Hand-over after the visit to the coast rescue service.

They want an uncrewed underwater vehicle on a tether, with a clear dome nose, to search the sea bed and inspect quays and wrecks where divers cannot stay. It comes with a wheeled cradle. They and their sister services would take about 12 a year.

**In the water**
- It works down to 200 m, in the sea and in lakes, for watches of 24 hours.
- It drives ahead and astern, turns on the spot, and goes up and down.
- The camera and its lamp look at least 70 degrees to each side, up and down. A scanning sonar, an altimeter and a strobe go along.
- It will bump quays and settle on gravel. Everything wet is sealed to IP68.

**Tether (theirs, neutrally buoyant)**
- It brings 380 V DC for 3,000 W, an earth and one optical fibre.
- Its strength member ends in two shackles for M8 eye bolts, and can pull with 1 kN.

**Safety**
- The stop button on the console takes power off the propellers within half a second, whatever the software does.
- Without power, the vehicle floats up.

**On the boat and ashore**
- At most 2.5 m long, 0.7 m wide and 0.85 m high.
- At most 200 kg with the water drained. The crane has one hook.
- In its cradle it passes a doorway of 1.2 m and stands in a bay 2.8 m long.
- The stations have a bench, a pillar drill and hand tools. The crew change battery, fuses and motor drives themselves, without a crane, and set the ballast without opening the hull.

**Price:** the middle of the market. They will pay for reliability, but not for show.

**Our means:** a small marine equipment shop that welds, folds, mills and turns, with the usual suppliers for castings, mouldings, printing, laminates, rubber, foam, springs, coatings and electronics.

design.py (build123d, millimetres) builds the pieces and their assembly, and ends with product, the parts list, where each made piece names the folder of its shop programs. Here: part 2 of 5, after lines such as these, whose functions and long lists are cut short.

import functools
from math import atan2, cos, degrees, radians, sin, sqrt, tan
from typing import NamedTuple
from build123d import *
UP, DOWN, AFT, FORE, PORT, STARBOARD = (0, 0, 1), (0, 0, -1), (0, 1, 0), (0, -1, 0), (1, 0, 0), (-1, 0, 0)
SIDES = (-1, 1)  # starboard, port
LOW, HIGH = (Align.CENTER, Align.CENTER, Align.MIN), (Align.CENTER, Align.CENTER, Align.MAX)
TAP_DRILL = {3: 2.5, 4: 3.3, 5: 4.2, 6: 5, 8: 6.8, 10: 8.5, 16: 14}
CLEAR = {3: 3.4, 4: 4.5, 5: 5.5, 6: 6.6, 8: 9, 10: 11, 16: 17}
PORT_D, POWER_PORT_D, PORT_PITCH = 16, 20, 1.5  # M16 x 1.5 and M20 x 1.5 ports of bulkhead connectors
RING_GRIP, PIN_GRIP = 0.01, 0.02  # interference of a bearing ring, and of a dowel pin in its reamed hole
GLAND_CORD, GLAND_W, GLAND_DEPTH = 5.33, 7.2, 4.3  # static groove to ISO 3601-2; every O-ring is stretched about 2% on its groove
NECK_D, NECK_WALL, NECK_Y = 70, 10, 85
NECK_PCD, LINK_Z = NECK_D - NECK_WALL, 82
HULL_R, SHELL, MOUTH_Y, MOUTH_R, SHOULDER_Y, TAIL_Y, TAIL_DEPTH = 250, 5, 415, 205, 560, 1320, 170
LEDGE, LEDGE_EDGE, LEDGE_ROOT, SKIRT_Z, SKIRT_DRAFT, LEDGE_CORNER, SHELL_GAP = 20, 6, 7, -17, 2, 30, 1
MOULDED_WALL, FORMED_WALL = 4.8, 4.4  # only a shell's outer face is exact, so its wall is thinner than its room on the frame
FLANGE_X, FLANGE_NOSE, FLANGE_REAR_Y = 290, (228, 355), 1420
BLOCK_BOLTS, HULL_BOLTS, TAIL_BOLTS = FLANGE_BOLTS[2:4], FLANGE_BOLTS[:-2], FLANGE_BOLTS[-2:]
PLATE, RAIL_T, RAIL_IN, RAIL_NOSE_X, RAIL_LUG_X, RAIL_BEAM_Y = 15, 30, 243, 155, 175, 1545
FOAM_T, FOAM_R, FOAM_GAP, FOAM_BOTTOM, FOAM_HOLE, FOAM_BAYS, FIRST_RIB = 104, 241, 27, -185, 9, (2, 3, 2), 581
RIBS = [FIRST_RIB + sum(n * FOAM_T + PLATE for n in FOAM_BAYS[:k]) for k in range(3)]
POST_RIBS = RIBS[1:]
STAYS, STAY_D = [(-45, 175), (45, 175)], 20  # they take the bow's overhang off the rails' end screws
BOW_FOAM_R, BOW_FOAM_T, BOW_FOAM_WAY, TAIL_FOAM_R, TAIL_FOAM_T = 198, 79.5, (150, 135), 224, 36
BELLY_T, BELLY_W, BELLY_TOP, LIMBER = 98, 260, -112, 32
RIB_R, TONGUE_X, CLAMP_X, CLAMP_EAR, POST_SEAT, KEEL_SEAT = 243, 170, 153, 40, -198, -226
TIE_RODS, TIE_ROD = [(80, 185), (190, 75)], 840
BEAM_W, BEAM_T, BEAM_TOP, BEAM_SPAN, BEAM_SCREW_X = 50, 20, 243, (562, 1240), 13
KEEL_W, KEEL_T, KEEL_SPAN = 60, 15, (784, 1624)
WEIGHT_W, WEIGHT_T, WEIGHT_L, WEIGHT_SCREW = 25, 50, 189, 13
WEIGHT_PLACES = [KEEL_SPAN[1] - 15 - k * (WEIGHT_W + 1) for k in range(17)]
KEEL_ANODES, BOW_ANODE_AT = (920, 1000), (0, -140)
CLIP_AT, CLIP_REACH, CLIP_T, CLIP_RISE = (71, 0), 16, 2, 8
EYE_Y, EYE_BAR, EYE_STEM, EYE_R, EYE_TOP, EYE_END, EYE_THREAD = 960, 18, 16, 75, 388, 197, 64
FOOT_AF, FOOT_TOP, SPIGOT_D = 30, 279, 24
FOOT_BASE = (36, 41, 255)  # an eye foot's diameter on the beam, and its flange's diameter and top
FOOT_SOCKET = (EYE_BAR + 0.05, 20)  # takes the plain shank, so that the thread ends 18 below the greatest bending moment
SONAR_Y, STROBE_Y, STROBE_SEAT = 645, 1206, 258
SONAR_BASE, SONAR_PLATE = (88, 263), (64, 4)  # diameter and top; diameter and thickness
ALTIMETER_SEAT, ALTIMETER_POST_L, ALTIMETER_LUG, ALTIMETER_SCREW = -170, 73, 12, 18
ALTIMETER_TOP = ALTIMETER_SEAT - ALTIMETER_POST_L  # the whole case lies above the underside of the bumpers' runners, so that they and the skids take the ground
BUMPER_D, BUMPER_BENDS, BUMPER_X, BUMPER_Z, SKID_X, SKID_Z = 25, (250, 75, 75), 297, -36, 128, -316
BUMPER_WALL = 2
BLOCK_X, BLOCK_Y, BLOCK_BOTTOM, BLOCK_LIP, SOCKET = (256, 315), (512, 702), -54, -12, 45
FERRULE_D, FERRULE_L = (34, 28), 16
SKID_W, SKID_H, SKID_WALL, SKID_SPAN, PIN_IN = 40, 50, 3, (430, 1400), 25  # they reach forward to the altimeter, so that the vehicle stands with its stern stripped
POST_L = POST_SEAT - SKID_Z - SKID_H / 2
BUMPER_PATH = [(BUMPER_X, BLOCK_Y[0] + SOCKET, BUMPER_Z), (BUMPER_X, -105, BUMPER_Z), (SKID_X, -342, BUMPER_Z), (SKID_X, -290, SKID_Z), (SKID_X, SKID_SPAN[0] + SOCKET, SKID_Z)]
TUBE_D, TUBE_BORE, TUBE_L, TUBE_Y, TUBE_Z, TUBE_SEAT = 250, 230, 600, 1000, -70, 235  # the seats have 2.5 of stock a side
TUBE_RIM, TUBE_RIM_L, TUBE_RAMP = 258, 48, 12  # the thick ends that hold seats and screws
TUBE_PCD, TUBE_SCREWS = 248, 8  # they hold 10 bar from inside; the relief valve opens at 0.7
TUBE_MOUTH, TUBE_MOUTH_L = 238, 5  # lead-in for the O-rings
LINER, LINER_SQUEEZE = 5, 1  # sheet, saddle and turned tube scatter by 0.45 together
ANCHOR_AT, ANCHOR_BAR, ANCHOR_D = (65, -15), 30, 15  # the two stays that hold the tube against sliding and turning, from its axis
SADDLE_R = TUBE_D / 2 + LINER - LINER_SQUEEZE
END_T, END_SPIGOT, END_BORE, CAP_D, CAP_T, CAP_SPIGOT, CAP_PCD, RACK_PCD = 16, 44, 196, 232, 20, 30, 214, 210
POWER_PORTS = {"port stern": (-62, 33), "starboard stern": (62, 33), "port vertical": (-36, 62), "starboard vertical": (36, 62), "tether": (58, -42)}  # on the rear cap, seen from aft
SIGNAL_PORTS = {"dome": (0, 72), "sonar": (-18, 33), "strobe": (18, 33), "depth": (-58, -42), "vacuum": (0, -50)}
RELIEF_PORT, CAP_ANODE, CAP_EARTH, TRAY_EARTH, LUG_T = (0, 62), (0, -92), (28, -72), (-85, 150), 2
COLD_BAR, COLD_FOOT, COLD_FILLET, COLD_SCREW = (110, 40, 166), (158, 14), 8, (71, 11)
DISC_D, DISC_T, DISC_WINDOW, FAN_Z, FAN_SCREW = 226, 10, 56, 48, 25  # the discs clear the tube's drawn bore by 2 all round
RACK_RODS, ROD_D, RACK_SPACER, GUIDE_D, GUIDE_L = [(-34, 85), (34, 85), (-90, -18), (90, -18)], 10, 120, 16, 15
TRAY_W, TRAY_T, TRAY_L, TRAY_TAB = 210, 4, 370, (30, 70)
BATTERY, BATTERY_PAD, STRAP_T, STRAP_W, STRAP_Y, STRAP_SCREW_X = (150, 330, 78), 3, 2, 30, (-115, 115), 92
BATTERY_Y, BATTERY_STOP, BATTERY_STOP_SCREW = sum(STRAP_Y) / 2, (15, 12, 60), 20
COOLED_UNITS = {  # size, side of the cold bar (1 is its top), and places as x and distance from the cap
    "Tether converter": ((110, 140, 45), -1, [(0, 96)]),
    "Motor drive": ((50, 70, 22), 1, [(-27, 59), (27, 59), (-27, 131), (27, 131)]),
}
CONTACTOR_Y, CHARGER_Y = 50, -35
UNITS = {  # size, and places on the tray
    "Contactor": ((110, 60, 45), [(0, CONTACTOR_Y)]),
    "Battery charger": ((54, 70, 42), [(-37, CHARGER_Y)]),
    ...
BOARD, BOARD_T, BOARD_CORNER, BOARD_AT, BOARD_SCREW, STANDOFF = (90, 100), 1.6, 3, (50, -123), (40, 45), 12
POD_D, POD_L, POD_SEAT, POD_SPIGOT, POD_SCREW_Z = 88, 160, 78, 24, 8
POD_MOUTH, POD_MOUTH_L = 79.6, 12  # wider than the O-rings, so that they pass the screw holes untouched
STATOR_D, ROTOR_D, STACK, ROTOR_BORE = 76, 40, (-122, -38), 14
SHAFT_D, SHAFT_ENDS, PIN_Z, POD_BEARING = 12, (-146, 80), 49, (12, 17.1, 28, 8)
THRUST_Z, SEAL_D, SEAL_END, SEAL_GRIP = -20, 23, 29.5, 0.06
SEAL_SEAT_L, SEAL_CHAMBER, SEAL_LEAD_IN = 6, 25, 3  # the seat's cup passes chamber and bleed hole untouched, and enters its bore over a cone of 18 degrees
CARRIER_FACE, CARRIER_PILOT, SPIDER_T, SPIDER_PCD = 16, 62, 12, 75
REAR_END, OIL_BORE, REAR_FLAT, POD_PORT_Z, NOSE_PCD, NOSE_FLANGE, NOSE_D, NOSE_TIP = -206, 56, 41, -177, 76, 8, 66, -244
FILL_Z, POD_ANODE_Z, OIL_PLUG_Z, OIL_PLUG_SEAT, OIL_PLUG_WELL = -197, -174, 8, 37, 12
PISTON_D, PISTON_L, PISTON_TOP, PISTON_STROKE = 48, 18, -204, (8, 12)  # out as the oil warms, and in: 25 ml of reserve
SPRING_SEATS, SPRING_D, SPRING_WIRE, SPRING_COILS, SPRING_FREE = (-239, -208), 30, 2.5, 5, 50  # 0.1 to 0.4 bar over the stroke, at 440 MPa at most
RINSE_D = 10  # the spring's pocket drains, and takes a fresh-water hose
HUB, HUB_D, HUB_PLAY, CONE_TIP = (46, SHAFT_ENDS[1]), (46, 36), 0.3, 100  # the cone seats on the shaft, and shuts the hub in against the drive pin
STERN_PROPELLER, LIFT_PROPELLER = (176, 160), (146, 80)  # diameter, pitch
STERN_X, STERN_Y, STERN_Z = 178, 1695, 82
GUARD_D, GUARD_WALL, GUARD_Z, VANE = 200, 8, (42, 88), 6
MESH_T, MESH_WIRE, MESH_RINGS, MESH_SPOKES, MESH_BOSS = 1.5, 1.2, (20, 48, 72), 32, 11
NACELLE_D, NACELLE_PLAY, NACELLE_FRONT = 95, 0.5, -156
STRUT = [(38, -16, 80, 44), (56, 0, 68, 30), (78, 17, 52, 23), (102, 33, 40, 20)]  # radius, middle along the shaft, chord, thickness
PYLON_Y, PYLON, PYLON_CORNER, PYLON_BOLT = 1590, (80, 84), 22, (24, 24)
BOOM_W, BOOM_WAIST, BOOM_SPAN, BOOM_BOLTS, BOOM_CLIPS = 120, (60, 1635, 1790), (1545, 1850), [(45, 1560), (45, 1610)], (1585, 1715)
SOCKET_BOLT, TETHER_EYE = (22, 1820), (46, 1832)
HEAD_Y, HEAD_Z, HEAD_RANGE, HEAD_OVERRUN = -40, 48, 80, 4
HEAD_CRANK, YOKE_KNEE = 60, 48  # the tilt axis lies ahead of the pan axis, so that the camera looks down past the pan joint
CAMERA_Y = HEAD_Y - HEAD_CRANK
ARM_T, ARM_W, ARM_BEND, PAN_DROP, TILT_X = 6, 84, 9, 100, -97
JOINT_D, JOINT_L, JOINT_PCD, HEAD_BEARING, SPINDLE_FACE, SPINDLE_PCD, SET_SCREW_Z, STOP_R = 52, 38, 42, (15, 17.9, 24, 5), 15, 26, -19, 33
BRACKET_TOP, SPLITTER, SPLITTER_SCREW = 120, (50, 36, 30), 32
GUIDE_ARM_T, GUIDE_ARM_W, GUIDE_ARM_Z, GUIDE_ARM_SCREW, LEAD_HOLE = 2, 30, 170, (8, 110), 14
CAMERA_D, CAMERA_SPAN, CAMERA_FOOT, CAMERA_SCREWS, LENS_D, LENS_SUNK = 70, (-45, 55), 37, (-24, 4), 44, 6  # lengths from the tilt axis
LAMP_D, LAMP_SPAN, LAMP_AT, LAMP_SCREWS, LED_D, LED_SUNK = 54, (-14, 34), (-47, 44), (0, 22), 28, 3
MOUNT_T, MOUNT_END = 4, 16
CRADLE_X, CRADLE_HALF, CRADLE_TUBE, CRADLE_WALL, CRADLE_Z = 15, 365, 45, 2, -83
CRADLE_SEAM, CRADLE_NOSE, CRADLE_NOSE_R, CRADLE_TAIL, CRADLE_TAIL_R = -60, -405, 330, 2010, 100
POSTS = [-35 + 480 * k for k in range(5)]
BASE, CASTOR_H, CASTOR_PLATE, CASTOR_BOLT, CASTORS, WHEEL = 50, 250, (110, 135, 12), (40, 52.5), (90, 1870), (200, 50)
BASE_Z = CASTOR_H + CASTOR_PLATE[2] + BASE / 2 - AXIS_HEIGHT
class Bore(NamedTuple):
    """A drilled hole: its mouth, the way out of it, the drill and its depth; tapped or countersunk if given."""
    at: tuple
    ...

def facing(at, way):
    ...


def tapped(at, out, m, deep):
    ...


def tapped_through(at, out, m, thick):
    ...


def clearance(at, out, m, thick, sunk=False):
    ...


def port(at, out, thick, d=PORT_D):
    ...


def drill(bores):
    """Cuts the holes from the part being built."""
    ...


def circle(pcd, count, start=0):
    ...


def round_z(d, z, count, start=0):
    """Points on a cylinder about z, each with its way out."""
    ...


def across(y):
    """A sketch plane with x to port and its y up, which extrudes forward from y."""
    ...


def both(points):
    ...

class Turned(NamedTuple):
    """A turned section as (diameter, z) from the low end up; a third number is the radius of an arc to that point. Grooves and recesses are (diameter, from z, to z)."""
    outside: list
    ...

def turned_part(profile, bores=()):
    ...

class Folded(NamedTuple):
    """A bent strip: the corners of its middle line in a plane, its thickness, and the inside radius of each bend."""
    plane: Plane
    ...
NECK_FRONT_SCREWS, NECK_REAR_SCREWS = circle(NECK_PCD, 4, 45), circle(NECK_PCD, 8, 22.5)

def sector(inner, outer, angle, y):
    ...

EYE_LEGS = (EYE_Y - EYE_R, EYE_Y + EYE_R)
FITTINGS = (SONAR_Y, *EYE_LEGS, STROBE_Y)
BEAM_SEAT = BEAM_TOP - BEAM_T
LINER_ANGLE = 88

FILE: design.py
def make_tube_liner():
    with BuildPart() as liner:
        extrude(sector(SADDLE_R - LINER, SADDLE_R, LINER_ANGLE, PLATE / 2), PLATE)
    return liner.part


def flat_bar(width, thick, span, bottom, holes):
    with BuildPart() as bar:
        with Locations((0, sum(span) / 2, bottom)):
            Box(width, span[1] - span[0], thick, align=LOW)
        drill(holes)
    return bar.part


BEAM_SCREWS = [clearance((s * BEAM_SCREW_X, y, BEAM_TOP), UP, 8, BEAM_T, sunk=True) for y in RIBS for s in SIDES]
BEAM_HOLES = BEAM_SCREWS + [clearance((0, y, BEAM_TOP), UP, 16, BEAM_T) for y in FITTINGS]
KEEL_TOP = KEEL_SEAT - POST_L  # it hangs on the same posts as the skids
KEEL_SCREWS = [clearance((0, y, KEEL_TOP - KEEL_T), DOWN, 8, KEEL_T) for y in POST_RIBS]
KEEL_WEIGHT_HOLES = {y: [clearance((s * WEIGHT_SCREW, y, KEEL_TOP - KEEL_T), DOWN, 8, KEEL_T, sunk=True) for s in SIDES] for y in WEIGHT_PLACES}
KEEL_ANODE_HOLES = [tapped_through((0, y, KEEL_TOP), UP, 6, KEEL_T) for y in KEEL_ANODES]
KEEL_HOLES = KEEL_SCREWS + KEEL_ANODE_HOLES + [b for pair in KEEL_WEIGHT_HOLES.values() for b in pair]
WEIGHT_HOLES = [tapped((0, s * WEIGHT_SCREW, 0), DOWN, 8, 17) for s in SIDES]


def make_lifting_beam():
    return flat_bar(BEAM_W, BEAM_T, BEAM_SPAN, BEAM_SEAT, BEAM_HOLES)


def make_keel_rail():
    """Carries the ballast under the stern, between the skids, where it rights the vehicle, weighs against the bow and is changed without opening anything."""
    return flat_bar(KEEL_W, KEEL_T, KEEL_SPAN, KEEL_TOP - KEEL_T, KEEL_HOLES)


def make_trim_weight():
    return flat_bar(WEIGHT_W, WEIGHT_T, (-WEIGHT_L / 2, WEIGHT_L / 2), 0, WEIGHT_HOLES)


def foam_block(r, thick):
    """Rigid closed-cell PVC foam of 200 kg/m3, which crushes above 3 MPa, round the tube and the rail; turned round, it serves the other side."""
    with BuildPart() as block:
        with BuildSketch(Plane.XY.offset(-thick / 2)):
            Circle(r)
            with Locations((FOAM_GAP, FOAM_BOTTOM)):
                Rectangle(FOAM_R, 2 * FOAM_R, align=Align.MIN, mode=Mode.INTERSECT)
            with Locations((0, TUBE_Z - FOAM_R / 2)):
                SlotCenterToCenter(FOAM_R, TUBE_RIM + 6, rotation=90, mode=Mode.SUBTRACT)
            with Locations((RAIL_LUG_X - 9, 0)):
                RectangleRounded(FOAM_R, RAIL_T + 4, 8, align=(Align.MIN, Align.CENTER), mode=Mode.SUBTRACT)
            with Locations(*TIE_RODS):
                Circle(FOAM_HOLE / 2, mode=Mode.SUBTRACT)
        extrude(amount=thick)
    return block.part


def make_foam_block():
    return foam_block(FOAM_R, FOAM_T)


def make_tail_foam():
    return foam_block(TAIL_FOAM_R, TAIL_FOAM_T)


def make_belly_foam():
    """Bonded into the lower shell under the tube; a limber groove leads to the drains."""
    with BuildPart() as slab:
        with BuildSketch(Plane.XY.offset(-BELLY_T / 2)):
            Circle(HULL_R - FORMED_WALL)
            with Locations((0, BELLY_TOP)):
                Rectangle(BELLY_W, HULL_R, align=(Align.CENTER, Align.MAX), mode=Mode.INTERSECT)
            with Locations((0, TUBE_Z)):
                Circle(TUBE_RIM / 2 + 3, mode=Mode.SUBTRACT)
            with Locations((0, -HULL_R)):
                Circle(LIMBER / 2, mode=Mode.SUBTRACT)
        extrude(amount=BELLY_T)
    return slab.part


BOW_FOAM_HOLE = STAY_D + 1


def make_bow_foam():
    """A slab of the same foam, threaded on stays and rails; the cables pass under its arch, and a hand reaches the front cap through it."""
    with BuildPart() as slab:
        with BuildSketch(Plane.XY.offset(-BOW_FOAM_T / 2)):
            Circle(BOW_FOAM_R)
            with PolarLocations(RAIL_NOSE_X - 4, 2):
                RectangleRounded(BOW_FOAM_R, RAIL_T + 4, 8, align=(Align.MIN, Align.CENTER), mode=Mode.SUBTRACT)
            with Locations((0, -BOW_FOAM_R)):
                SlotOverall(2 * (BOW_FOAM_R + BOW_FOAM_WAY[1]), BOW_FOAM_WAY[0], rotation=90, mode=Mode.SUBTRACT)
            with Locations(*STAYS):
                Circle(BOW_FOAM_HOLE / 2, mode=Mode.SUBTRACT)
            with Locations(*both(TIE_RODS)):
                Circle(12, mode=Mode.SUBTRACT)
        extrude(amount=BOW_FOAM_T)
    return slab.part


BOOM_TOP = LEDGE + PLATE
BOOM_HOLES = ([clearance((x, y, BOOM_TOP), UP, 8, PLATE) for x, y in both([*BOOM_BOLTS, TETHER_EYE])] + [tapped_through((x, y, BOOM_TOP), UP, 8, PLATE) for x, y in both([SOCKET_BOLT])]
              + [tapped_through((-CLIP_REACH, y, BOOM_TOP), UP, 5, PLATE) for y in BOOM_CLIPS])


def make_tether_boom():
    """Carries the tether's socket and eyes out behind the propeller guards."""
    waist, first, last = BOOM_WAIST
    flare = (BOOM_W - waist) / 2
    half = [(BOOM_W / 2, BOOM_SPAN[0]), (BOOM_W / 2, first), (waist / 2, first + flare), (waist / 2, last - flare), (BOOM_W / 2, last), (BOOM_W / 2, BOOM_SPAN[1])]
    with BuildPart() as boom:
        with BuildSketch(Plane.XY.offset(LEDGE)) as plan:
            Polygon(*half, *[(-x, y) for x, y in half[::-1]], align=None)
            fillet(plan.vertices(), 12)
        extrude(amount=PLATE)
        drill(BOOM_HOLES)
    return boom.part


# ---------------------------------------------------------------- fittings, bumpers and skids
EYE_PATH = [(0, EYE_LEGS[0], EYE_END), (0, EYE_LEGS[0], EYE_TOP - EYE_BAR / 2 - EYE_R)]


def make_lifting_eye():
    """Cold-drawn bar of class C700 to EN 10088-3, with a proof stress of 350 MPa and a strength of 700 MPa; its ends are turned down before it is bent. The vehicle's centre of gravity lies between its legs, so the crane lifts it by this eye alone."""
    with BuildPart() as eye:
        with BuildLine() as path:
            leg = Line(*EYE_PATH)
            bow = TangentArc(leg @ 1, leg @ 1 + Vector(0, 2 * EYE_R, 0), tangent=UP)
            Line(bow @ 1, (0, EYE_LEGS[1], EYE_END))
        with BuildSketch(Plane(EYE_PATH[0])):
            Circle(EYE_BAR / 2)
        sweep(path=path.line)
        with BuildSketch(Plane.XY.offset(EYE_END)):
            with Locations(*[(0, y) for y in EYE_LEGS]):
                Circle(EYE_BAR)
                Circle(EYE_STEM / 2, mode=Mode.SUBTRACT)
        extrude(amount=EYE_THREAD, mode=Mode.SUBTRACT)
    return eye.part


FITTING_SEAT, FOOT_FLOOR = HULL_R + 0.5, FOOT_TOP - FOOT_SOCKET[1]
EYE_FOOT = Turned([(FOOT_BASE[0], BEAM_TOP), (FOOT_BASE[0], FITTING_SEAT), (FOOT_BASE[1], FITTING_SEAT), FOOT_BASE[1:], (FOOT_AF + 6, FOOT_BASE[2]), (FOOT_AF + 6, FOOT_TOP - 2), (FOOT_AF - 1, FOOT_TOP)],
                  [(TAP_DRILL[16], BEAM_TOP), (TAP_DRILL[16], FOOT_FLOOR), (FOOT_SOCKET[0], FOOT_FLOOR), (FOOT_SOCKET[0], FOOT_TOP)])
EYE_FOOT_HOLE = tapped_through((0, 0, FOOT_FLOOR), UP, 16, FOOT_FLOOR - BEAM_TOP)


def make_eye_foot():
    with BuildPart() as foot:
        revolve(EYE_FOOT.sketch(), Axis.Z)
        with BuildSketch(Plane.XY.offset(FOOT_BASE[2])):
            Circle(FOOT_BASE[1])
            RegularPolygon(FOOT_AF / 2, 6, major_radius=False, mode=Mode.SUBTRACT)
        extrude(amount=FOOT_TOP - FOOT_BASE[2], mode=Mode.SUBTRACT)
        drill([EYE_FOOT_HOLE])
    return foot.part


SONAR_STAND = Turned([(SPIGOT_D, BEAM_TOP), (SPIGOT_D, FITTING_SEAT), (SONAR_BASE[0], FITTING_SEAT), SONAR_BASE, (SONAR_PLATE[0], SONAR_BASE[1]), (SONAR_PLATE[0], FOOT_TOP)],
                     [(CLEAR[16], BEAM_TOP), (CLEAR[16], FOOT_TOP)], grooves=[(SONAR_PLATE[0] - 6, SONAR_BASE[1], FOOT_TOP - SONAR_PLATE[1])])
STROBE_FOOT = Turned([(SPIGOT_D, BEAM_TOP), (SPIGOT_D, FITTING_SEAT), (60, FITTING_SEAT), (60, STROBE_SEAT)], [(CLEAR[16], BEAM_TOP), (CLEAR[16], STROBE_SEAT)])


def make_sonar_stand():
    return turned_part(SONAR_STAND)


def make_strobe_foot():
    return turned_part(STROBE_FOOT)


def bent_bar(corners, bend, d, wall=0, holes=()):
    with BuildPart() as tube:
        with BuildLine() as path:
            FilletPolyline(*corners, radius=bend)
        with BuildSketch(Plane(corners[0], z_dir=Vector(corners[1]) - Vector(corners[0]))):
            Circle(d / 2)
            if wall:
                Circle(d / 2 - wall, mode=Mode.SUBTRACT)
        sweep(path=path.line)
        if holes:
            drill(holes)
    return tube.part


def bumper_path(side):
    return [(side * x, y, z) for x, y, z in BUMPER_PATH]


def bumper_holes(side):
    return [clearance((side * BUMPER_X, BLOCK_Y[0] + PIN_IN, BUMPER_Z - BUMPER_D / 2), DOWN, 6, BUMPER_D),
            clearance((side * (SKID_X + BUMPER_D / 2), SKID_SPAN[0] + PIN_IN, SKID_Z), (side, 0, 0), 6, BUMPER_D)]


def make_starboard_bumper():
    return bent_bar(bumper_path(-1), BUMPER_BENDS, BUMPER_D, BUMPER_WALL, bumper_holes(-1))


def make_port_bumper():
    return bent_bar(bumper_path(1), BUMPER_BENDS, BUMPER_D, BUMPER_WALL, bumper_holes(1))


FERRULE = Turned([(FERRULE_D[0], 0), (FERRULE_D[0], 3), (FERRULE_D[1], FERRULE_L)], [(BUMPER_D + 0.1, 0), (BUMPER_D + 0.1, FERRULE_L)], edge=0)


def make_bumper_ferrule():
    """Welded on the bumper, it hands a knock on to the block's face."""
    return turned_part(FERRULE)


BLOCK_SOCKET_D = BUMPER_D + 0.5


def block_holes(side):
    pin = (side * BUMPER_X, BLOCK_Y[0] + PIN_IN)
    return [tapped((side * x, y, -LEDGE), UP, 8, 17) for x, y in BLOCK_BOLTS] + [clearance((*pin, BLOCK_BOTTOM), DOWN, 6, 8), tapped_through((*pin, BLOCK_LIP), UP, 6, BLOCK_LIP - BUMPER_Z - BUMPER_D / 2 + 1)]


def bumper_block(side):
    with BuildPart() as block:
        with BuildSketch(across(BLOCK_Y[1])):
            corners = [(BLOCK_X[0], BLOCK_BOTTOM), (BLOCK_X[1], BLOCK_BOTTOM), (BLOCK_X[1], BLOCK_LIP), (FLANGE_X + 1, BLOCK_LIP), (FLANGE_X + 1, -LEDGE), (BLOCK_X[0], -LEDGE)]
            Polygon(*[(side * x, z) for x, z in corners[::side]], align=None)
        extrude(amount=BLOCK_Y[1] - BLOCK_Y[0])
        with Locations(facing((side * BUMPER_X, BLOCK_Y[0], BUMPER_Z), FORE)):
            Cylinder(BLOCK_SOCKET_D / 2, SOCKET + 1, align=HIGH, mode=Mode.SUBTRACT)
        drill(block_holes(side))
    return block.part


def make_starboard_bumper_block():
    return bumper_block(-1)


def make_port_bumper_block():
    return bumper_block(1)


def box_tube(width, height, wall, span, holes=()):
    """A rectangular tube along y."""
    with BuildPart() as tube:
        with BuildSketch(across(span[1])):
            RectangleRounded(width, height, 2 * wall)
            RectangleRounded(width - 2 * wall, height - 2 * wall, wall, mode=Mode.SUBTRACT)
        extrude(amount=span[1] - span[0])
        if holes:
            drill(holes)
    return tube.part


SKID_PINS = (SKID_SPAN[0] + PIN_IN, SKID_SPAN[1] - PIN_IN)
SKID_HOLES = ([clearance((0, y, SKID_H / 2), UP, 8, SKID_WALL) for y in POST_RIBS] + [Bore((0, y, -SKID_H / 2), DOWN, 18, SKID_WALL + 0.5) for y in POST_RIBS]
              + [clearance((SKID_W / 2, y, 0), PORT, 6, SKID_W) for y in SKID_PINS])


def make_skid():
    return box_tube(SKID_W, SKID_H, SKID_WALL, SKID_SPAN, SKID_HOLES)


def make_skid_plug():
    with BuildPart() as plug:
        with BuildSketch():
            RectangleRounded(SKID_W, SKID_H, 2 * SKID_WALL)
        extrude(amount=5)
        chamfer(plug.faces().sort_by(Axis.Z)[-1].edges(), 2)
        with BuildSketch():
            RectangleRounded(SKID_W - 2 * SKID_WALL - 0.5, SKID_H - 2 * SKID_WALL - 0.5, SKID_WALL)
        extrude(amount=-SOCKET - 5)
        chamfer(plug.faces().sort_by(Axis.Z)[0].edges(), 1)
        Cylinder(BUMPER_D / 2 + 0.25, 3 * SOCKET, mode=Mode.SUBTRACT)
        drill([clearance((SKID_W / 2, 0, -PIN_IN), PORT, 6, SKID_W)])
    return plug.part


SKID_POST = Turned([(SPIGOT_D, SKID_Z + SKID_H / 2), (SPIGOT_D, POST_SEAT)], [(CLEAR[8], SKID_Z + SKID_H / 2), (CLEAR[8], POST_SEAT)])


def make_skid_post():
    return turned_part(SKID_POST)


ALTIMETER_POST = Turned([(SPIGOT_D, ALTIMETER_TOP), (SPIGOT_D, ALTIMETER_SEAT)], [(CLEAR[8], ALTIMETER_TOP), (CLEAR[8], ALTIMETER_SEAT)])


def make_altimeter_post():
    return turned_part(ALTIMETER_POST)


# ---------------------------------------------------------------- pressure tube and rack
TUBE_END = TUBE_L / 2
TUBE_ENTRY = [(TUBE_MOUTH, 0), (TUBE_SEAT, TUBE_MOUTH_L), (TUBE_SEAT, END_SPIGOT + 2), (TUBE_BORE, END_SPIGOT + 7)]
TUBE_SHOULDER = [(TUBE_RIM, 0), (TUBE_RIM, TUBE_RIM_L), (TUBE_D, TUBE_RIM_L + TUBE_RAMP)]
PRESSURE_TUBE = Turned(*[[(d, depth - TUBE_END) for d, depth in end] + [(d, TUBE_END - depth) for d, depth in end[::-1]] for end in (TUBE_SHOULDER, TUBE_ENTRY)])  # H8 seats for O-rings of 5.33 cord
TUBE_HOLES = [tapped((x, y, s * TUBE_END), (0, 0, s), 5, 11) for s in SIDES for x, y in circle(TUBE_PCD, TUBE_SCREWS)]
END_FLANGE = Turned(
    [(TUBE_SEAT - 2.1, -END_SPIGOT), (TUBE_SEAT - 0.1, 2 - END_SPIGOT), (TUBE_SEAT - 0.1, 0), (TUBE_RIM, 0), (TUBE_RIM, END_T)],
    [(END_BORE, -END_SPIGOT), (END_BORE, END_T - 5.5), (END_BORE + 4, END_T)],
    grooves=[(TUBE_SEAT - 2 * GLAND_DEPTH, z - GLAND_W, z) for z in (-18, -30)])
END_TUBE_SCREWS = [clearance((x, y, END_T), UP, 5, END_T) for x, y in circle(TUBE_PCD, TUBE_SCREWS)]
END_JACKS = [tapped_through((x, y, END_T), UP, 5, END_T) for x, y in circle(TUBE_PCD, 2, 80)]  # two of the tube's screws push the flange out here
END_CAP_SCREWS = [tapped((x, y, END_T), UP, 6, 12) for x, y in circle(CAP_PCD, 8, 22.5)]
END_RACK_SCREWS = [tapped((x, y, -END_SPIGOT), DOWN, 5, 12) for x, y in circle(RACK_PCD, 4, 45)]
END_CAP = Turned(
    [(END_BORE - 2.1, -CAP_SPIGOT), (END_BORE - 0.1, 2 - CAP_SPIGOT), (END_BORE - 0.1, 0), (CAP_D, 0), (CAP_D, CAP_T)],
    [(172, -CAP_SPIGOT), (172, 0), (0, 0), (0, CAP_T)],
    grooves=[(END_BORE - 2 * GLAND_DEPTH, z - GLAND_W, z) for z in (-4.5, -14.5)])
CAP_SCREWS = [clearance((x, y, CAP_T), UP, 6, CAP_T) for x, y in circle(CAP_PCD, 8, 22.5)]
CAP_EARTH_HOLE = tapped((*CAP_EARTH, 0), DOWN, 4, 7)
CAP_ANODE_HOLE = tapped((*CAP_ANODE, CAP_T), UP, 6, 13)
CAP_PORTS = {name: port((x, y, CAP_T), UP, CAP_T, d) for ports, d in ((POWER_PORTS, POWER_PORT_D), (SIGNAL_PORTS, PORT_D)) for name, (x, y) in ports.items()}
CAP_RELIEF = port((*RELIEF_PORT, CAP_T), UP, CAP_T, POWER_PORT_D)
COLD_SCREWS = [(a * COLD_SCREW[0], b * COLD_SCREW[1]) for a in SIDES for b in SIDES]
END_CAP_HOLES = [*CAP_SCREWS, *CAP_PORTS.values(), CAP_ANODE_HOLE, CAP_EARTH_HOLE, *[tapped((x, y, 0), DOWN, 6, 13) for x, y in COLD_SCREWS]]
FRONT_CAP_HOLES = [*CAP_SCREWS, CAP_RELIEF, CAP_ANODE_HOLE, *[tapped((x, y, CAP_T), UP, 6, 12) for x, y in both([ANCHOR_AT])]]


def make_pressure_tube():
    return turned_part(PRESSURE_TUBE, TUBE_HOLES)


def make_end_flange():
    return turned_part(END_FLANGE, END_TUBE_SCREWS + END_JACKS + END_CAP_SCREWS + END_RACK_SCREWS)


def make_end_cap():
    """The rear cap has every wired port, so that cap, flange and rack are wired on the bench and slide in as one."""
    return turned_part(END_CAP, END_CAP_HOLES)


def make_front_cap():
    return turned_part(END_CAP, FRONT_CAP_HOLES)


def cooled_places(name):
    _, side, spots = COOLED_UNITS[name]
    return [Location(Plane((x, side * COLD_BAR[1] / 2, -far), x_dir=PORT, z_dir=(0, side, 0))) for x, far in spots]


def corner_screws(size):
    return [(a * (size[0] / 2 - 6), b * (size[1] / 2 - 6)) for a in SIDES for b in SIDES]


COLD_FOOT_HOLES = [clearance((x, y, 0), UP, 6, COLD_FOOT[1]) for x, y in COLD_SCREWS]
COLD_BAR_HOLES = COLD_FOOT_HOLES + [tapped(tuple((place * Pos(x, y)).position), (0, side, 0), 4, 11) for name, (size, side, _) in COOLED_UNITS.items() for place in cooled_places(name) for x, y in corner_screws(size)]


def make_cold_bar():
    """Bolted to the rear cap on thermal paste, it leads the 230 W that converter and drives lose into the sea, away from the battery; its tip runs 45 K over the water."""
    width, thick, length = COLD_BAR
    with BuildPart() as bar:
        with BuildSketch(across(thick / 2)) as plan:
            Rectangle(width, length, align=(Align.CENTER, Align.MAX))
            Rectangle(*COLD_FOOT, align=(Align.CENTER, Align.MAX))
            fillet(plan.vertices().group_by(Axis.Y)[1].sort_by(Axis.X)[1:3], COLD_FILLET)
        extrude(amount=thick)
        drill(COLD_BAR_HOLES)
    return bar.part


FAN_SCREWS = [(-FAN_SCREW, FAN_Z - FAN_SCREW), (FAN_SCREW, FAN_Z + FAN_SCREW)]
DISC_WINDOWS = [(0, FAN_Z), (-66, 38), (66, 38)]
DISC_SLOTS, DISC_SLOT_W = both([(sum(TRAY_TAB) / 2, 0)]), TRAY_T + 0.3
GUIDES = circle(END_BORE - GUIDE_D - 0.6, 3, 90)
DISC_HOLES = ([clearance((x, y, DISC_T), UP, 6, DISC_T) for x, y in RACK_RODS] + [clearance((x, y, DISC_T), UP, 5, DISC_T) for x, y in circle(RACK_PCD, 4, 45)]
              + [tapped_through((x, y, DISC_T), UP, 4, DISC_T) for x, y in FAN_SCREWS] + [tapped_through((x, y, DISC_T), UP, 5, DISC_T) for x, y in GUIDES])

def make_rack_disc():
    """Ends the rack. The rear one stands on the rear flange's spacers; the front one carries the fan and the guides."""
    with BuildPart() as disc:
        with BuildSketch():
            Circle(DISC_D / 2)
            with Locations(*DISC_WINDOWS):
                Circle(DISC_WINDOW / 2 - 2, mode=Mode.SUBTRACT)
            with Locations((0, -50)):
                SlotOverall(120, 60, mode=Mode.SUBTRACT)
            with Locations(*DISC_SLOTS):
                SlotCenterToCenter(TRAY_TAB[1] - TRAY_TAB[0], DISC_SLOT_W, mode=Mode.SUBTRACT)
        extrude(amount=DISC_T)
        drill(DISC_HOLES)
    return disc.part


RACK_GUIDE = Turned([(GUIDE_D, 0), (GUIDE_D, GUIDE_L - 7), (GUIDE_D - 6, GUIDE_L)], [(CLEAR[5], 0), (CLEAR[5], GUIDE_L)], edge=0)


def make_rack_guide():
    """Three of these centre the rack's front end in the front flange's turned bore."""
    return turned_part(RACK_GUIDE)


TRAY_Z = -TRAY_T / 2
ROD_HOLES = [tapped((0, 0, s * TRAY_L / 2), (0, 0, s), 6, 12) for s in SIDES]


def make_rack_rod():
    with BuildPart() as rod:
        Cylinder(ROD_D / 2, TRAY_L)
        drill(ROD_HOLES)
    return rod.part


def unit_screws(size):
    return [(s * (size[0] / 2 - 8), s * (size[1] / 2 - 8)) for s in SIDES]


TRAY_UNIT_HOLES = [clearance((x + a, y + b, 0), DOWN, 4, TRAY_T, sunk=True) for size, spots in UNITS.values() for x, y in spots for a, b in unit_screws(size)]
TRAY_STRAP_HOLES = [tapped_through((s * STRAP_SCREW_X, y, 0), DOWN, 4, TRAY_T) for y in STRAP_Y for s in SIDES]
BOARD_SCREWS = [(a * BOARD_SCREW[0], b * BOARD_SCREW[1]) for a in SIDES for b in SIDES]
TRAY_STANDOFF_HOLES = [Bore((BOARD_AT[0] + x, BOARD_AT[1] + y, 0), DOWN, 4.2, TRAY_T + 0.5) for x, y in BOARD_SCREWS]
BATTERY_STOP_Y = [BATTERY_Y + s * (BATTERY[1] + BATTERY_STOP[0] + 1) / 2 for s in SIDES]
BATTERY_STOP_HOLES = [clearance((0, s * BATTERY_STOP_SCREW, 0), DOWN, 4, BATTERY_STOP[1]) for s in SIDES]
TRAY_STOP_HOLES = [tapped_through((s * BATTERY_STOP_SCREW, y, 0), DOWN, 4, TRAY_T) for y in BATTERY_STOP_Y for s in SIDES]
TRAY_EARTH_HOLE = tapped_through((*TRAY_EARTH, TRAY_T), UP, 4, TRAY_T)
TRAY_HOLES = [*TRAY_UNIT_HOLES, *TRAY_STRAP_HOLES, *TRAY_STOP_HOLES, *TRAY_STANDOFF_HOLES, TRAY_EARTH_HOLE]


def make_tray():
    with BuildPart() as tray:
        with BuildSketch():
            Rectangle(TRAY_W, TRAY_L)
            with Locations(*both([(sum(TRAY_TAB) / 2, 0)])):
                Rectangle(TRAY_TAB[1] - TRAY_TAB[0], TRAY_L + 2 * DISC_T - 4)
            with Locations((-TRAY_W / 2, CHARGER_Y)):
                RectangleRounded(24, 70, 6, mode=Mode.SUBTRACT)  # the battery's leads come up here
        extrude(amount=TRAY_T)
        drill(TRAY_HOLES)
    return tray.part


BATTERY_DROP = BATTERY_PAD - 0.5  # the straps squeeze the pad
STRAP_SIDE, STRAP_FLOOR = BATTERY[0] / 2 + STRAP_T / 2 + 0.3, -BATTERY[2] - BATTERY_DROP - STRAP_T / 2
BATTERY_STRAP = Folded(Plane.XZ, [(-STRAP_SCREW_X - 9, -STRAP_T / 2), (-STRAP_SIDE, -STRAP_T / 2), (-STRAP_SIDE, STRAP_FLOOR), (STRAP_SIDE, STRAP_FLOOR), (STRAP_SIDE, -STRAP_T / 2), (STRAP_SCREW_X + 9, -STRAP_T / 2)], STRAP_T, [2] * 4)


def make_battery_strap():
    with BuildPart() as strap:
        extrude(BATTERY_STRAP.sketch(), STRAP_W / 2, both=True)
        drill([clearance((s * STRAP_SCREW_X, 0, 0), UP, 4, STRAP_T) for s in SIDES])
    return strap.part


def make_battery_stop():
    width, thick, length = BATTERY_STOP
    return flat_bar(width, thick, (-length / 2, length / 2), 0, BATTERY_STOP_HOLES)


def make_battery_pad():
    with BuildPart() as pad:
        with BuildSketch():
            RectangleRounded(BATTERY[0] - 2, BATTERY[1], 5)
        extrude(amount=BATTERY_PAD)
    return pad.part


def make_control_board():
    with BuildPart() as board:
        with BuildSketch():
            RectangleRounded(*BOARD, BOARD_CORNER)
            with Locations(*BOARD_SCREWS):
                Circle(1.6, mode=Mode.SUBTRACT)
        extrude(amount=BOARD_T)
    return board.part


# ---------------------------------------------------------------- thrusters
POD_HOUSING = Turned(
    [(POD_D, -POD_L), (POD_D, 0)],
    [(POD_MOUTH, -POD_L), (POD_MOUTH, POD_MOUTH_L - POD_L), (POD_SEAT, POD_MOUTH_L + 3 - POD_L), (POD_SEAT, POD_SPIGOT + 1 - POD_L), (STATOR_D - 4, POD_SPIGOT + 1 - POD_L), (STATOR_D - 4, STACK[0]), (STATOR_D + 0.04, STACK[0]),
     (STATOR_D + 0.04, -POD_SPIGOT - 3), (POD_SEAT, -POD_SPIGOT - 1), (POD_SEAT, -POD_MOUTH_L - 3), (POD_MOUTH, -POD_MOUTH_L), (POD_MOUTH, 0)])
POD_HOLES = [clearance(*p, 5, 4.5, sunk=True) for z in (-POD_SCREW_Z, POD_SCREW_Z - POD_L) for p in round_z(POD_D, z, 4, 45)]
SPIGOT_FIT, POD_GROOVE_D, POD_GROOVE = POD_SEAT - 0.06, POD_SEAT - 4.7, (16.5, 20.65)
MOUTH_FIT = POD_MOUTH - 0.1
THRUST_TOP = THRUST_Z + 2 * POD_BEARING[3]
OUTPUT_CARRIER = Turned(
    [(SPIGOT_FIT, -POD_SPIGOT), (SPIGOT_FIT, -POD_MOUTH_L - 1), (MOUTH_FIT, 0.5 - POD_MOUTH_L), (MOUTH_FIT, 0), (POD_D, 0), (POD_D, CARRIER_FACE),
     (CARRIER_PILOT, CARRIER_FACE), (CARRIER_PILOT, CARRIER_FACE + SPIDER_T), (HUB_D[0], HUB[0] - 2)],
    [(POD_BEARING[2], -POD_SPIGOT), (POD_BEARING[2], THRUST_TOP), (SEAL_CHAMBER, THRUST_TOP), (SEAL_CHAMBER, SEAL_END - SEAL_SEAT_L - SEAL_LEAD_IN),
     (SEAL_D, SEAL_END - SEAL_SEAT_L), (SEAL_D, SEAL_END), (SHAFT_D + 2, SEAL_END), (SHAFT_D + 2, HUB[0] - 2)],
    grooves=[(POD_GROOVE_D, -POD_GROOVE[1], -POD_GROOVE[0])], recesses=[(29.4, THRUST_Z - 1.3, THRUST_Z)])  # groove for DIN 472 28
CARRIER_SPIDER = [tapped((x, y, CARRIER_FACE), UP, 5, 10) for x, y in circle(SPIDER_PCD, 4, 45)]
BLEED_HOLE = Bore((OIL_PLUG_SEAT, 0, OIL_PLUG_Z), PORT, TAP_DRILL[6], OIL_PLUG_SEAT - SEAL_CHAMBER / 2 + 1, 6, 11)  # lets the air out beside the seal while the pod is filled from its other end
OUTPUT_HOLES = [*[tapped(*p, 5, 9.5) for p in round_z(POD_MOUTH, -POD_SCREW_Z, 4, 45)], *CARRIER_SPIDER, BLEED_HOLE]
REAR_FACE, DIAPHRAGM_D, DIAPHRAGM_T = POD_SPIGOT - POD_L, 66, 1
PISTON_STOPS = (PISTON_TOP - PISTON_L - PISTON_STROKE[0], PISTON_TOP + DIAPHRAGM_T + PISTON_STROKE[1])
STOP_BORE, STOP_T = PISTON_D - 4, 3
REAR_CARRIER = Turned(
    [(POD_D, REAR_END), (POD_D, -POD_L), (MOUTH_FIT, -POD_L), (MOUTH_FIT, POD_MOUTH_L - 0.5 - POD_L), (SPIGOT_FIT, POD_MOUTH_L + 1 - POD_L), (SPIGOT_FIT, REAR_FACE)],
    [(DIAPHRAGM_D + 0.4, REAR_END), (DIAPHRAGM_D + 0.4, REAR_END + 1.6), (OIL_BORE, REAR_END + 1.6), (OIL_BORE, PISTON_STOPS[1]), (STOP_BORE, PISTON_STOPS[1]), (STOP_BORE, 2 - POD_L),
     (22, 2 - POD_L), (22, SHAFT_ENDS[0] - 1), (POD_BEARING[2], SHAFT_ENDS[0] - 1), (POD_BEARING[2], REAR_FACE)],
    grooves=[(POD_GROOVE_D, POD_GROOVE[0] - POD_L, POD_GROOVE[1] - POD_L)], recesses=[(OIL_BORE, PISTON_STOPS[1] + STOP_T, 2 - POD_L)])
WIRE_WAY, WIRE_WAY_D, WIRE_WAY_END = 23.5, 16, -184  # it runs on down the chamber's wall, so that the motor's plug of 13 x 16 comes out sideways
REAR_NOSE = [tapped((x, y, REAR_END), DOWN, 4, 10) for x, y in circle(NOSE_PCD, 4, 45)]
POD_PORT, FILL_PORT, POD_ANODE_HOLE = port((REAR_FLAT, 0, POD_PORT_Z), PORT, 15, POWER_PORT_D), tapped_through((-REAR_FLAT, 0, FILL_Z), STARBOARD, 6, 13.5), tapped((-REAR_FLAT, 0, POD_ANODE_Z), STARBOARD, 5, 7)
REAR_HOLES = [*[tapped(*p, 5, 9.5) for p in round_z(POD_MOUTH, POD_SCREW_Z - POD_L, 4, 45)], *REAR_NOSE, POD_PORT, FILL_PORT, POD_ANODE_HOLE]
NOSE_SEAT = REAR_END - NOSE_FLANGE
POD_NOSE = Turned(
    [(NOSE_D - 40, NOSE_TIP), (NOSE_D, NOSE_TIP + 20, 20), (NOSE_D, NOSE_SEAT), (POD_D, NOSE_SEAT), (POD_D, REAR_END)],
    [(RINSE_D, NOSE_TIP), (RINSE_D, SPRING_SEATS[0]), (SPRING_D + 3, SPRING_SEATS[0]), (SPRING_D + 3, PISTON_STOPS[0]), (OIL_BORE, PISTON_STOPS[0]), (OIL_BORE, REAR_END)])
NOSE_HOLES = ([clearance((x, y, REAR_END), UP, 4, NOSE_FLANGE) for x, y in circle(NOSE_PCD, 4, 45)]
              + [Bore(*p, 5, 6) for p in round_z(NOSE_D, PISTON_TOP - PISTON_L + 1, 2)])  # sight holes: the pod is charged when the piston's edge shows in them
PISTON = Turned([(PISTON_D, PISTON_TOP - PISTON_L), (PISTON_D, PISTON_TOP)], [(SPRING_D + 3, PISTON_TOP - PISTON_L), (SPRING_D + 3, SPRING_SEATS[1]), (0, SPRING_SEATS[1]), (0, PISTON_TOP)], edge=1)
POD_SHAFT = Turned(  # the rear bearing is pressed on, and the rotor is bonded against its shoulder
    [(SHAFT_D + RING_GRIP, SHAFT_ENDS[0]), (SHAFT_D + RING_GRIP, SHAFT_ENDS[0] + POD_BEARING[3]), (ROTOR_BORE - 0.04, SHAFT_ENDS[0] + POD_BEARING[3]),
     (ROTOR_BORE - 0.04, STACK[1]), (16, STACK[1]), (16, THRUST_Z), (SHAFT_D, THRUST_Z), (SHAFT_D, SHAFT_ENDS[1])],
    grooves=[(11.5, THRUST_TOP, THRUST_TOP + 1.1)], edge=0.4)  # groove for DIN 471 12
SHAFT_END_HOLE = tapped((0, 0, SHAFT_ENDS[1]), UP, 6, 15)
SHAFT_TAIL_HOLE = tapped((0, 0, SHAFT_ENDS[0]), DOWN, 6, 10)  # for the mandrel that guides the magnets through the stator
SHAFT_PIN_HOLE = Bore((SHAFT_D / 2, 0, PIN_Z), PORT, 4 - PIN_GRIP, SHAFT_D + 0.5)
CONE_SEAT = HUB[1] + 10
PROPELLER_CONE = Turned([(HUB_D[1], HUB[1]), (HUB_D[1], HUB[1] + 4), (17, CONE_TIP, 30)], [(CLEAR[6], HUB[1]), (CLEAR[6], CONE_SEAT), (11, CONE_SEAT), (11, CONE_TIP)], edge=0)


def make_pod_housing():
    return turned_part(POD_HOUSING, POD_HOLES)


def make_output_carrier():
    with BuildPart() as carrier:
        revolve(OUTPUT_CARRIER.sketch(), Axis.Z)
        with Locations(BLEED_HOLE.seat()):
            Cylinder(OIL_PLUG_WELL / 2, POD_D / 2, align=LOW, mode=Mode.SUBTRACT)
        drill(OUTPUT_HOLES)
    return carrier.part


def make_rear_carrier():
    with BuildPart() as carrier:
        revolve(REAR_CARRIER.sketch(), Axis.Z)
        split(bisect_by=Plane.YZ.offset(REAR_FLAT), keep=Keep.BOTTOM)
        split(bisect_by=Plane.YZ.offset(-REAR_FLAT))
        with Locations((0, WIRE_WAY, WIRE_WAY_END)):
            Cylinder(WIRE_WAY_D / 2, REAR_FACE - WIRE_WAY_END, align=LOW, mode=Mode.SUBTRACT)
        drill(REAR_HOLES)
    return carrier.part


def make_pod_nose():
    return turned_part(POD_NOSE, NOSE_HOLES)


def make_compensator_piston():
    return turned_part(PISTON)


def make_compensator_spring():
    return ring(SPRING_D - 2 * SPRING_WIRE, SPRING_D, SPRING_SEATS[1] - SPRING_SEATS[0])


def make_pod_shaft():
    return turned_part(POD_SHAFT, [SHAFT_END_HOLE, SHAFT_TAIL_HOLE, SHAFT_PIN_HOLE])


def make_propeller_cone():
    return turned_part(PROPELLER_CONE)


BLADE = [(0.16, 30, 10), (0.35, 38, 8.5), (0.55, 48, 6.5), (0.75, 50, 4.8), (0.9, 40, 3.4), (0.985, 20, 2.4)]  # share of the radius, chord, thickness
BLADE_EDGE = 1


def propeller(diameter, pitch, hand):
    """Three blades of constant pitch, with a lens section that thrusts alike both ways; hand 1 is right-handed about +z."""
    middle = sum(HUB) / 2

    def section(share, chord, thick):
        r = share * diameter / 2
        angle = hand * atan2(pitch, radians(360) * r)
        plane = Plane((r, 0, middle), x_dir=(0, cos(angle), sin(angle)), z_dir=PORT)
        face, back = ([plane.from_local_coords((s * x / 2, s * y / 2)) for x, y in ((chord, BLADE_EDGE), (0, thick), (-chord, BLADE_EDGE))] for s in SIDES)
        return Wire([Edge.make_three_point_arc(*face), Edge.make_line(face[-1], back[0]), Edge.make_three_point_arc(*back), Edge.make_line(back[-1], face[0])])

    blade = Solid.make_loft([section(*row) for row in BLADE])
    with BuildPart() as part:
        with Locations((0, 0, HUB[0])):
            Cone(HUB_D[0] / 2, HUB_D[1] / 2, HUB[1] - HUB[0] - HUB_PLAY, align=LOW)
        with PolarLocations(0, 3, start_angle=30):
            add(blade)
        Cylinder(SHAFT_D / 2 + 0.15, 2 * CONE_TIP, mode=Mode.SUBTRACT)
        with Locations((0, 0, PIN_Z + 2)):
            Box(31, 4.3, 10, align=HIGH, mode=Mode.SUBTRACT)
    return part.part


def make_starboard_stern_propeller():
    return propeller(*STERN_PROPELLER, 1)


def make_port_stern_propeller():
    return propeller(*STERN_PROPELLER, -1)


def make_starboard_vertical_propeller():
    return propeller(*LIFT_PROPELLER, 1)


def make_port_vertical_propeller():
    return propeller(*LIFT_PROPELLER, -1)


MESH_SCREWS = circle(GUARD_D - GUARD_WALL, 4)  # into the end of each strut
PYLON_FOOT = Plane((0, STERN_Z - LEDGE, PYLON_Y - STERN_Y), x_dir=PORT, z_dir=FORE)


def make_nacelle():
    """A sleeve round the stern pod, on a pylon, with four faired struts that carry the guard. The pod's oil takes its heat to the bare carriers at both ends."""
    with BuildPart() as nacelle:
        for r, middle, chord, thick in STRUT:
            with BuildSketch(Plane((r, 0, middle), x_dir=UP, z_dir=PORT)):
                Ellipse(chord / 2, thick / 2)
        strut = loft(mode=Mode.PRIVATE)
        with Locations((0, 0, NACELLE_FRONT)):
            Cylinder(NACELLE_D / 2, CARRIER_FACE + SPIDER_T - NACELLE_FRONT, rotation=(0, 0, 45), align=LOW)
        fillet(nacelle.edges().filter_by(GeomType.CIRCLE), 2)
        with PolarLocations(0, 4):
            add(strut)
        split(bisect_by=Plane.XY.offset(GUARD_Z[0]), keep=Keep.BOTTOM)
        with BuildSketch(PYLON_FOOT):
            RectangleRounded(*PYLON, PYLON_CORNER)
        extrude(amount=STERN_Z - LEDGE)
        with Locations((0, 0, CARRIER_FACE)):
            Cylinder((POD_D + NACELLE_PLAY) / 2, 2 * POD_L, align=HIGH, mode=Mode.SUBTRACT)
            Cylinder((CARRIER_PILOT + NACELLE_PLAY) / 2, 2 * POD_L, mode=Mode.SUBTRACT)
        drill([clearance((x, y, CARRIER_FACE + SPIDER_T), UP, 5, SPIDER_T) for x, y in circle(SPIDER_PCD, 4, 45)] + [Bore((x, y, GUARD_Z[0]), UP, 5, 11) for x, y in MESH_SCREWS]
              + [Bore(tuple(PYLON_FOOT.from_local_coords((a * PYLON_BOLT[0], b * PYLON_BOLT[1]))), AFT, 9, 16) for a in SIDES for b in SIDES])
    return nacelle.part


def make_propeller_guard():
    length = GUARD_Z[1] - GUARD_Z[0]
    with BuildPart() as guard:
        with BuildSketch(Plane.XY.offset(GUARD_Z[0])):
            Circle(GUARD_D / 2)
            Circle(GUARD_D / 2 - GUARD_WALL, mode=Mode.SUBTRACT)
        extrude(amount=length)
        fillet(guard.faces().sort_by(Axis.Z)[0].edges(), 3)
        with Locations(*[(x, y, GUARD_Z[0]) for x, y in MESH_SCREWS]):
            Cylinder(MESH_BOSS / 2, length, align=LOW)
        drill([clearance((x, y, GUARD_Z[1]), UP, 4, length) for x, y in MESH_SCREWS])
    return guard.part


# ---------------------------------------------------------------- camera head
LOWER_BEARING_Z = 6 - JOINT_L
JOINT_HOUSING = Turned(
    [(JOINT_D, -JOINT_L), (JOINT_D, 0)],
    [(HEAD_BEARING[2] - RING_GRIP, -JOINT_L), (HEAD_BEARING[2] - RING_GRIP, LOWER_BEARING_Z + HEAD_BEARING[3]), (21, LOWER_BEARING_Z + HEAD_BEARING[3]), (21, -HEAD_BEARING[3]), (HEAD_BEARING[2], -HEAD_BEARING[3]), (HEAD_BEARING[2], 0)], edge=0.3)
JOINT_SCREWS = circle(JOINT_PCD, 4, 45)
JOINT_HOLES = [tapped((x, y, z), way, 4, 8) for z, way in ((0, UP), (-JOINT_L, DOWN)) for x, y in JOINT_SCREWS] + [Bore((JOINT_D / 2, 0, SET_SCREW_Z), PORT, 5, 16.5)]
JOINT_SPINDLE = Turned(
    [(HEAD_BEARING[0] - 0.01, 3 - JOINT_L), (HEAD_BEARING[0] - 0.01, -HEAD_BEARING[3] - 2), (HEAD_BEARING[0] + RING_GRIP, -HEAD_BEARING[3] - 1), (HEAD_BEARING[0] + RING_GRIP, 0),
     (17.5, 0), (17.5, ARM_T + 1), (36, ARM_T + 1), (36, SPINDLE_FACE)],
    grooves=[(14.3, LOWER_BEARING_Z - 1.1, LOWER_BEARING_Z)], edge=0.3)  # groove for DIN 471 15
SPINDLE_SOCKET = Bore((0, 0, 3 - JOINT_L), DOWN, 6, 24)
SPINDLE_SCREWS = circle(SPINDLE_PCD, 3)
SPINDLE_HOLES = [tapped_through((x, y, SPINDLE_FACE), UP, 4, 8) for x, y in SPINDLE_SCREWS] + [tapped_through((HEAD_BEARING[0] / 2, 0, SET_SCREW_Z), PORT, 4, 5.5)]
PAN = Plane((0, HEAD_Y, HEAD_Z - PAN_DROP), x_dir=FORE, z_dir=UP)
TILT = Plane((TILT_X, CAMERA_Y, HEAD_Z), x_dir=FORE, z_dir=PORT)
STOP_PIN = 4


def make_joint_housing():
    return turned_part(JOINT_HOUSING, JOINT_HOLES)


def make_joint_spindle():
    return turned_part(JOINT_SPINDLE, [SPINDLE_SOCKET, *SPINDLE_HOLES])


def bores_on(joint, points, z, make):
    return [make(tuple(joint.from_local_coords((x, y, z))), tuple(joint.z_dir)) for x, y in points]


def housing_holes(joint):
    return bores_on(joint, JOINT_SCREWS, ARM_T, lambda at, out: clearance(at, out, 4, ARM_T, sunk=True))


def spindle_holes(joint, thick):
    return bores_on(joint, SPINDLE_SCREWS, SPINDLE_FACE + thick, lambda at, out: clearance(at, out, 4, thick))


def pin_hole(joint, thick):
    return bores_on(joint, [(STOP_R, 0)], SPINDLE_FACE + thick, lambda at, out: Bore(at, out, STOP_PIN - PIN_GRIP, thick + 0.5))


def joint_openings(joint):
    """The way of the spindle with its bearing, and the arc slot that stops the joint."""
    sweep_angle = HEAD_RANGE + HEAD_OVERRUN
    with BuildSketch(joint) as openings:
        Circle(HEAD_BEARING[2] / 2 + 0.5)
        SlotArc(Edge.make_circle(STOP_R, start_angle=-sweep_angle, end_angle=sweep_angle), STOP_PIN + 1)
    return openings.sketch


def round_end(plane, toward):
    """What is cut off to round a strip's end about the plane's origin."""
    with BuildSketch(plane) as corners:
        Rectangle(ARM_W, ARM_W + 2, rotation=toward, align=(Align.MIN, Align.CENTER))
        Circle(ARM_W / 2, mode=Mode.SUBTRACT)
    return corners.sketch


PAN_PLATE, YOKE_BASE, MOUNT_SIDE, MOUNT_FLOOR = PAN.origin.Z + ARM_T / 2, PAN.origin.Z + SPINDLE_FACE + ARM_T / 2, TILT_X + SPINDLE_FACE + MOUNT_T / 2, HEAD_Z - CAMERA_FOOT - MOUNT_T / 2
HEAD_BRACKET = Folded(Plane.YZ, [(HEAD_Y - ARM_W / 2 - 1, PAN_PLATE), (NECK_Y - ARM_T / 2, PAN_PLATE), (NECK_Y - ARM_T / 2, BRACKET_TOP)], ARM_T, [ARM_BEND])
YOKE = Folded(across(HEAD_Y), [(ARM_W / 2 + 1, YOKE_BASE), (TILT_X + ARM_T / 2, YOKE_BASE), (TILT_X + ARM_T / 2, HEAD_Z + ARM_W / 2 + 1)], ARM_T, [ARM_BEND])
CAMERA_MOUNT = Folded(across(CAMERA_Y), [(MOUNT_END, MOUNT_FLOOR), (MOUNT_SIDE, MOUNT_FLOOR), (MOUNT_SIDE, HEAD_Z + LAMP_AT[1] + MOUNT_END)], MOUNT_T, [5])
BRACKET_HOLES = [clearance((x, NECK_Y - ARM_T, z), FORE, 5, ARM_T) for x, z in NECK_FRONT_SCREWS]
LAMP_HOLES = [clearance((MOUNT_SIDE - MOUNT_T / 2, CAMERA_Y + y, HEAD_Z + LAMP_AT[1]), STARBOARD, 4, MOUNT_T, sunk=True) for y in LAMP_SCREWS]
CAMERA_HOLES = [clearance((0, CAMERA_Y + y, MOUNT_FLOOR - MOUNT_T / 2), DOWN, 4, MOUNT_T) for y in CAMERA_SCREWS]
HEAD_BRACKET_HOLES = housing_holes(PAN) + BRACKET_HOLES + [tapped_through((x, NECK_Y, z), AFT, 4, ARM_T) for x, z in both([(SPLITTER_SCREW, LINK_Z), GUIDE_ARM_SCREW])]
YOKE_HOLES = housing_holes(TILT) + spindle_holes(PAN, ARM_T) + pin_hole(PAN, ARM_T)
MOUNT_HOLES = spindle_holes(TILT, MOUNT_T) + pin_hole(TILT, MOUNT_T) + LAMP_HOLES + CAMERA_HOLES


def make_head_bracket():
    with BuildPart() as bracket:
        extrude(HEAD_BRACKET.sketch(), ARM_W / 2, both=True)
        extrude(round_end(PAN, 0), ARM_T, mode=Mode.SUBTRACT)
        extrude(joint_openings(PAN), ARM_T, dir=UP, mode=Mode.SUBTRACT)
        drill(HEAD_BRACKET_HOLES)
    return bracket.part


def make_yoke():
    with BuildPart() as yoke:
        extrude(YOKE.sketch(), HEAD_CRANK + ARM_W, both=True)
        with BuildSketch(TILT) as side:
            knee = Vector(-HEAD_CRANK, YOKE_KNEE)
            SlotCenterPoint(knee / 2, knee, ARM_W)
            split(bisect_by=Plane.XZ.offset(-knee.Y))
            with Locations(knee):
                Rectangle(ARM_W, PAN_DROP, align=(Align.CENTER, Align.MIN))
            fillet(side.vertices().sort_by_distance(knee + Vector(ARM_W / 2, 0))[0], ARM_BEND)
        extrude(amount=2 * ARM_W, both=True, mode=Mode.INTERSECT)
        extrude(round_end(PAN.offset(SPINDLE_FACE), 90), ARM_T, mode=Mode.SUBTRACT)
        extrude(joint_openings(TILT), ARM_T, dir=PORT, mode=Mode.SUBTRACT)
        drill(YOKE_HOLES)
    return yoke.part


def make_camera_mount():
    with BuildPart() as mount:
        extrude(CAMERA_MOUNT.sketch(), ARM_W / 2, both=True)
        drill(MOUNT_HOLES)
    return mount.part


GUIDE_ARM_Y, GUIDE_SHELF = NECK_Y - ARM_T - GUIDE_ARM_T / 2, GUIDE_ARM_Z - GUIDE_ARM_T / 2
CABLE_ARM = Folded(Plane.YZ, [(HEAD_Y - GUIDE_ARM_W / 2, GUIDE_SHELF), (GUIDE_ARM_Y, GUIDE_SHELF), (GUIDE_ARM_Y, GUIDE_ARM_SCREW[1] - 12)], GUIDE_ARM_T, [3])
CABLE_ARM_SCREWS = [clearance((x, GUIDE_ARM_Y - GUIDE_ARM_T / 2, z), FORE, 4, GUIDE_ARM_T) for x, z in both([GUIDE_ARM_SCREW])]
CABLE_ARM_WAYS = [Bore((0, HEAD_Y, GUIDE_ARM_Z), UP, LEAD_HOLE, GUIDE_ARM_T)]


def make_cable_arm():
    """Drops the head's leads on the pan axis, so that panning twists them and pulls on none."""
    with BuildPart() as arm:
        extrude(CABLE_ARM.sketch(), GUIDE_ARM_W / 2, both=True)
        drill(CABLE_ARM_SCREWS + CABLE_ARM_WAYS)
    return arm.part


# ---------------------------------------------------------------- cradle
NOSE_PATH = [(-CRADLE_HALF, CRADLE_SEAM, 0), (-CRADLE_HALF, CRADLE_NOSE, 0), (CRADLE_HALF, CRADLE_NOSE, 0), (CRADLE_HALF, CRADLE_SEAM, 0)]
TAIL_PATH = [(-CRADLE_HALF, CRADLE_SEAM, 0), (-CRADLE_HALF, CRADLE_TAIL, 0), (CRADLE_HALF, CRADLE_TAIL, 0), (CRADLE_HALF, CRADLE_SEAM, 0)]
POST_FOOT = BASE_Z + BASE / 2 - CRADLE_Z
BASE_SIDE_SPAN = (POSTS[0] - BASE / 2, POSTS[-1] + BASE / 2)
BASE_CROSS_SPAN = (BASE / 2 - CRADLE_HALF, CRADLE_HALF - BASE / 2)
BASE_NOSE_SPAN = (CRADLE_NOSE - BASE / 2, POSTS[0] - BASE / 2)
COPE_LAND = 8  # the coped ends stop this far short of the mating tube's axis


def make_cradle_nose_rail():
    return bent_bar(NOSE_PATH, CRADLE_NOSE_R, CRADLE_TUBE, CRADLE_WALL)


def make_cradle_tail_rail():
    return bent_bar(TAIL_PATH, CRADLE_TAIL_R, CRADLE_TUBE, CRADLE_WALL)


def coped_tube(d, span, mates):
    """A tube along x, notched for upright tubes at mates."""
    with BuildPart() as tube:
        with BuildSketch(Plane.YZ.offset(span[0])):
            Circle(d / 2)
            Circle(d / 2 - CRADLE_WALL, mode=Mode.SUBTRACT)
        extrude(amount=span[1] - span[0])
        with Locations(*[(x, 0, 0) for x in mates]):
            Cylinder(CRADLE_TUBE / 2, 2 * d, mode=Mode.SUBTRACT)
    return tube.part


POST_SPAN, CROSS_SPAN = (POST_FOOT, -COPE_LAND), (COPE_LAND + 6 - CRADLE_HALF, CRADLE_HALF - COPE_LAND - 6)


def make_cradle_post():
    return coped_tube(CRADLE_TUBE, POST_SPAN, [0])
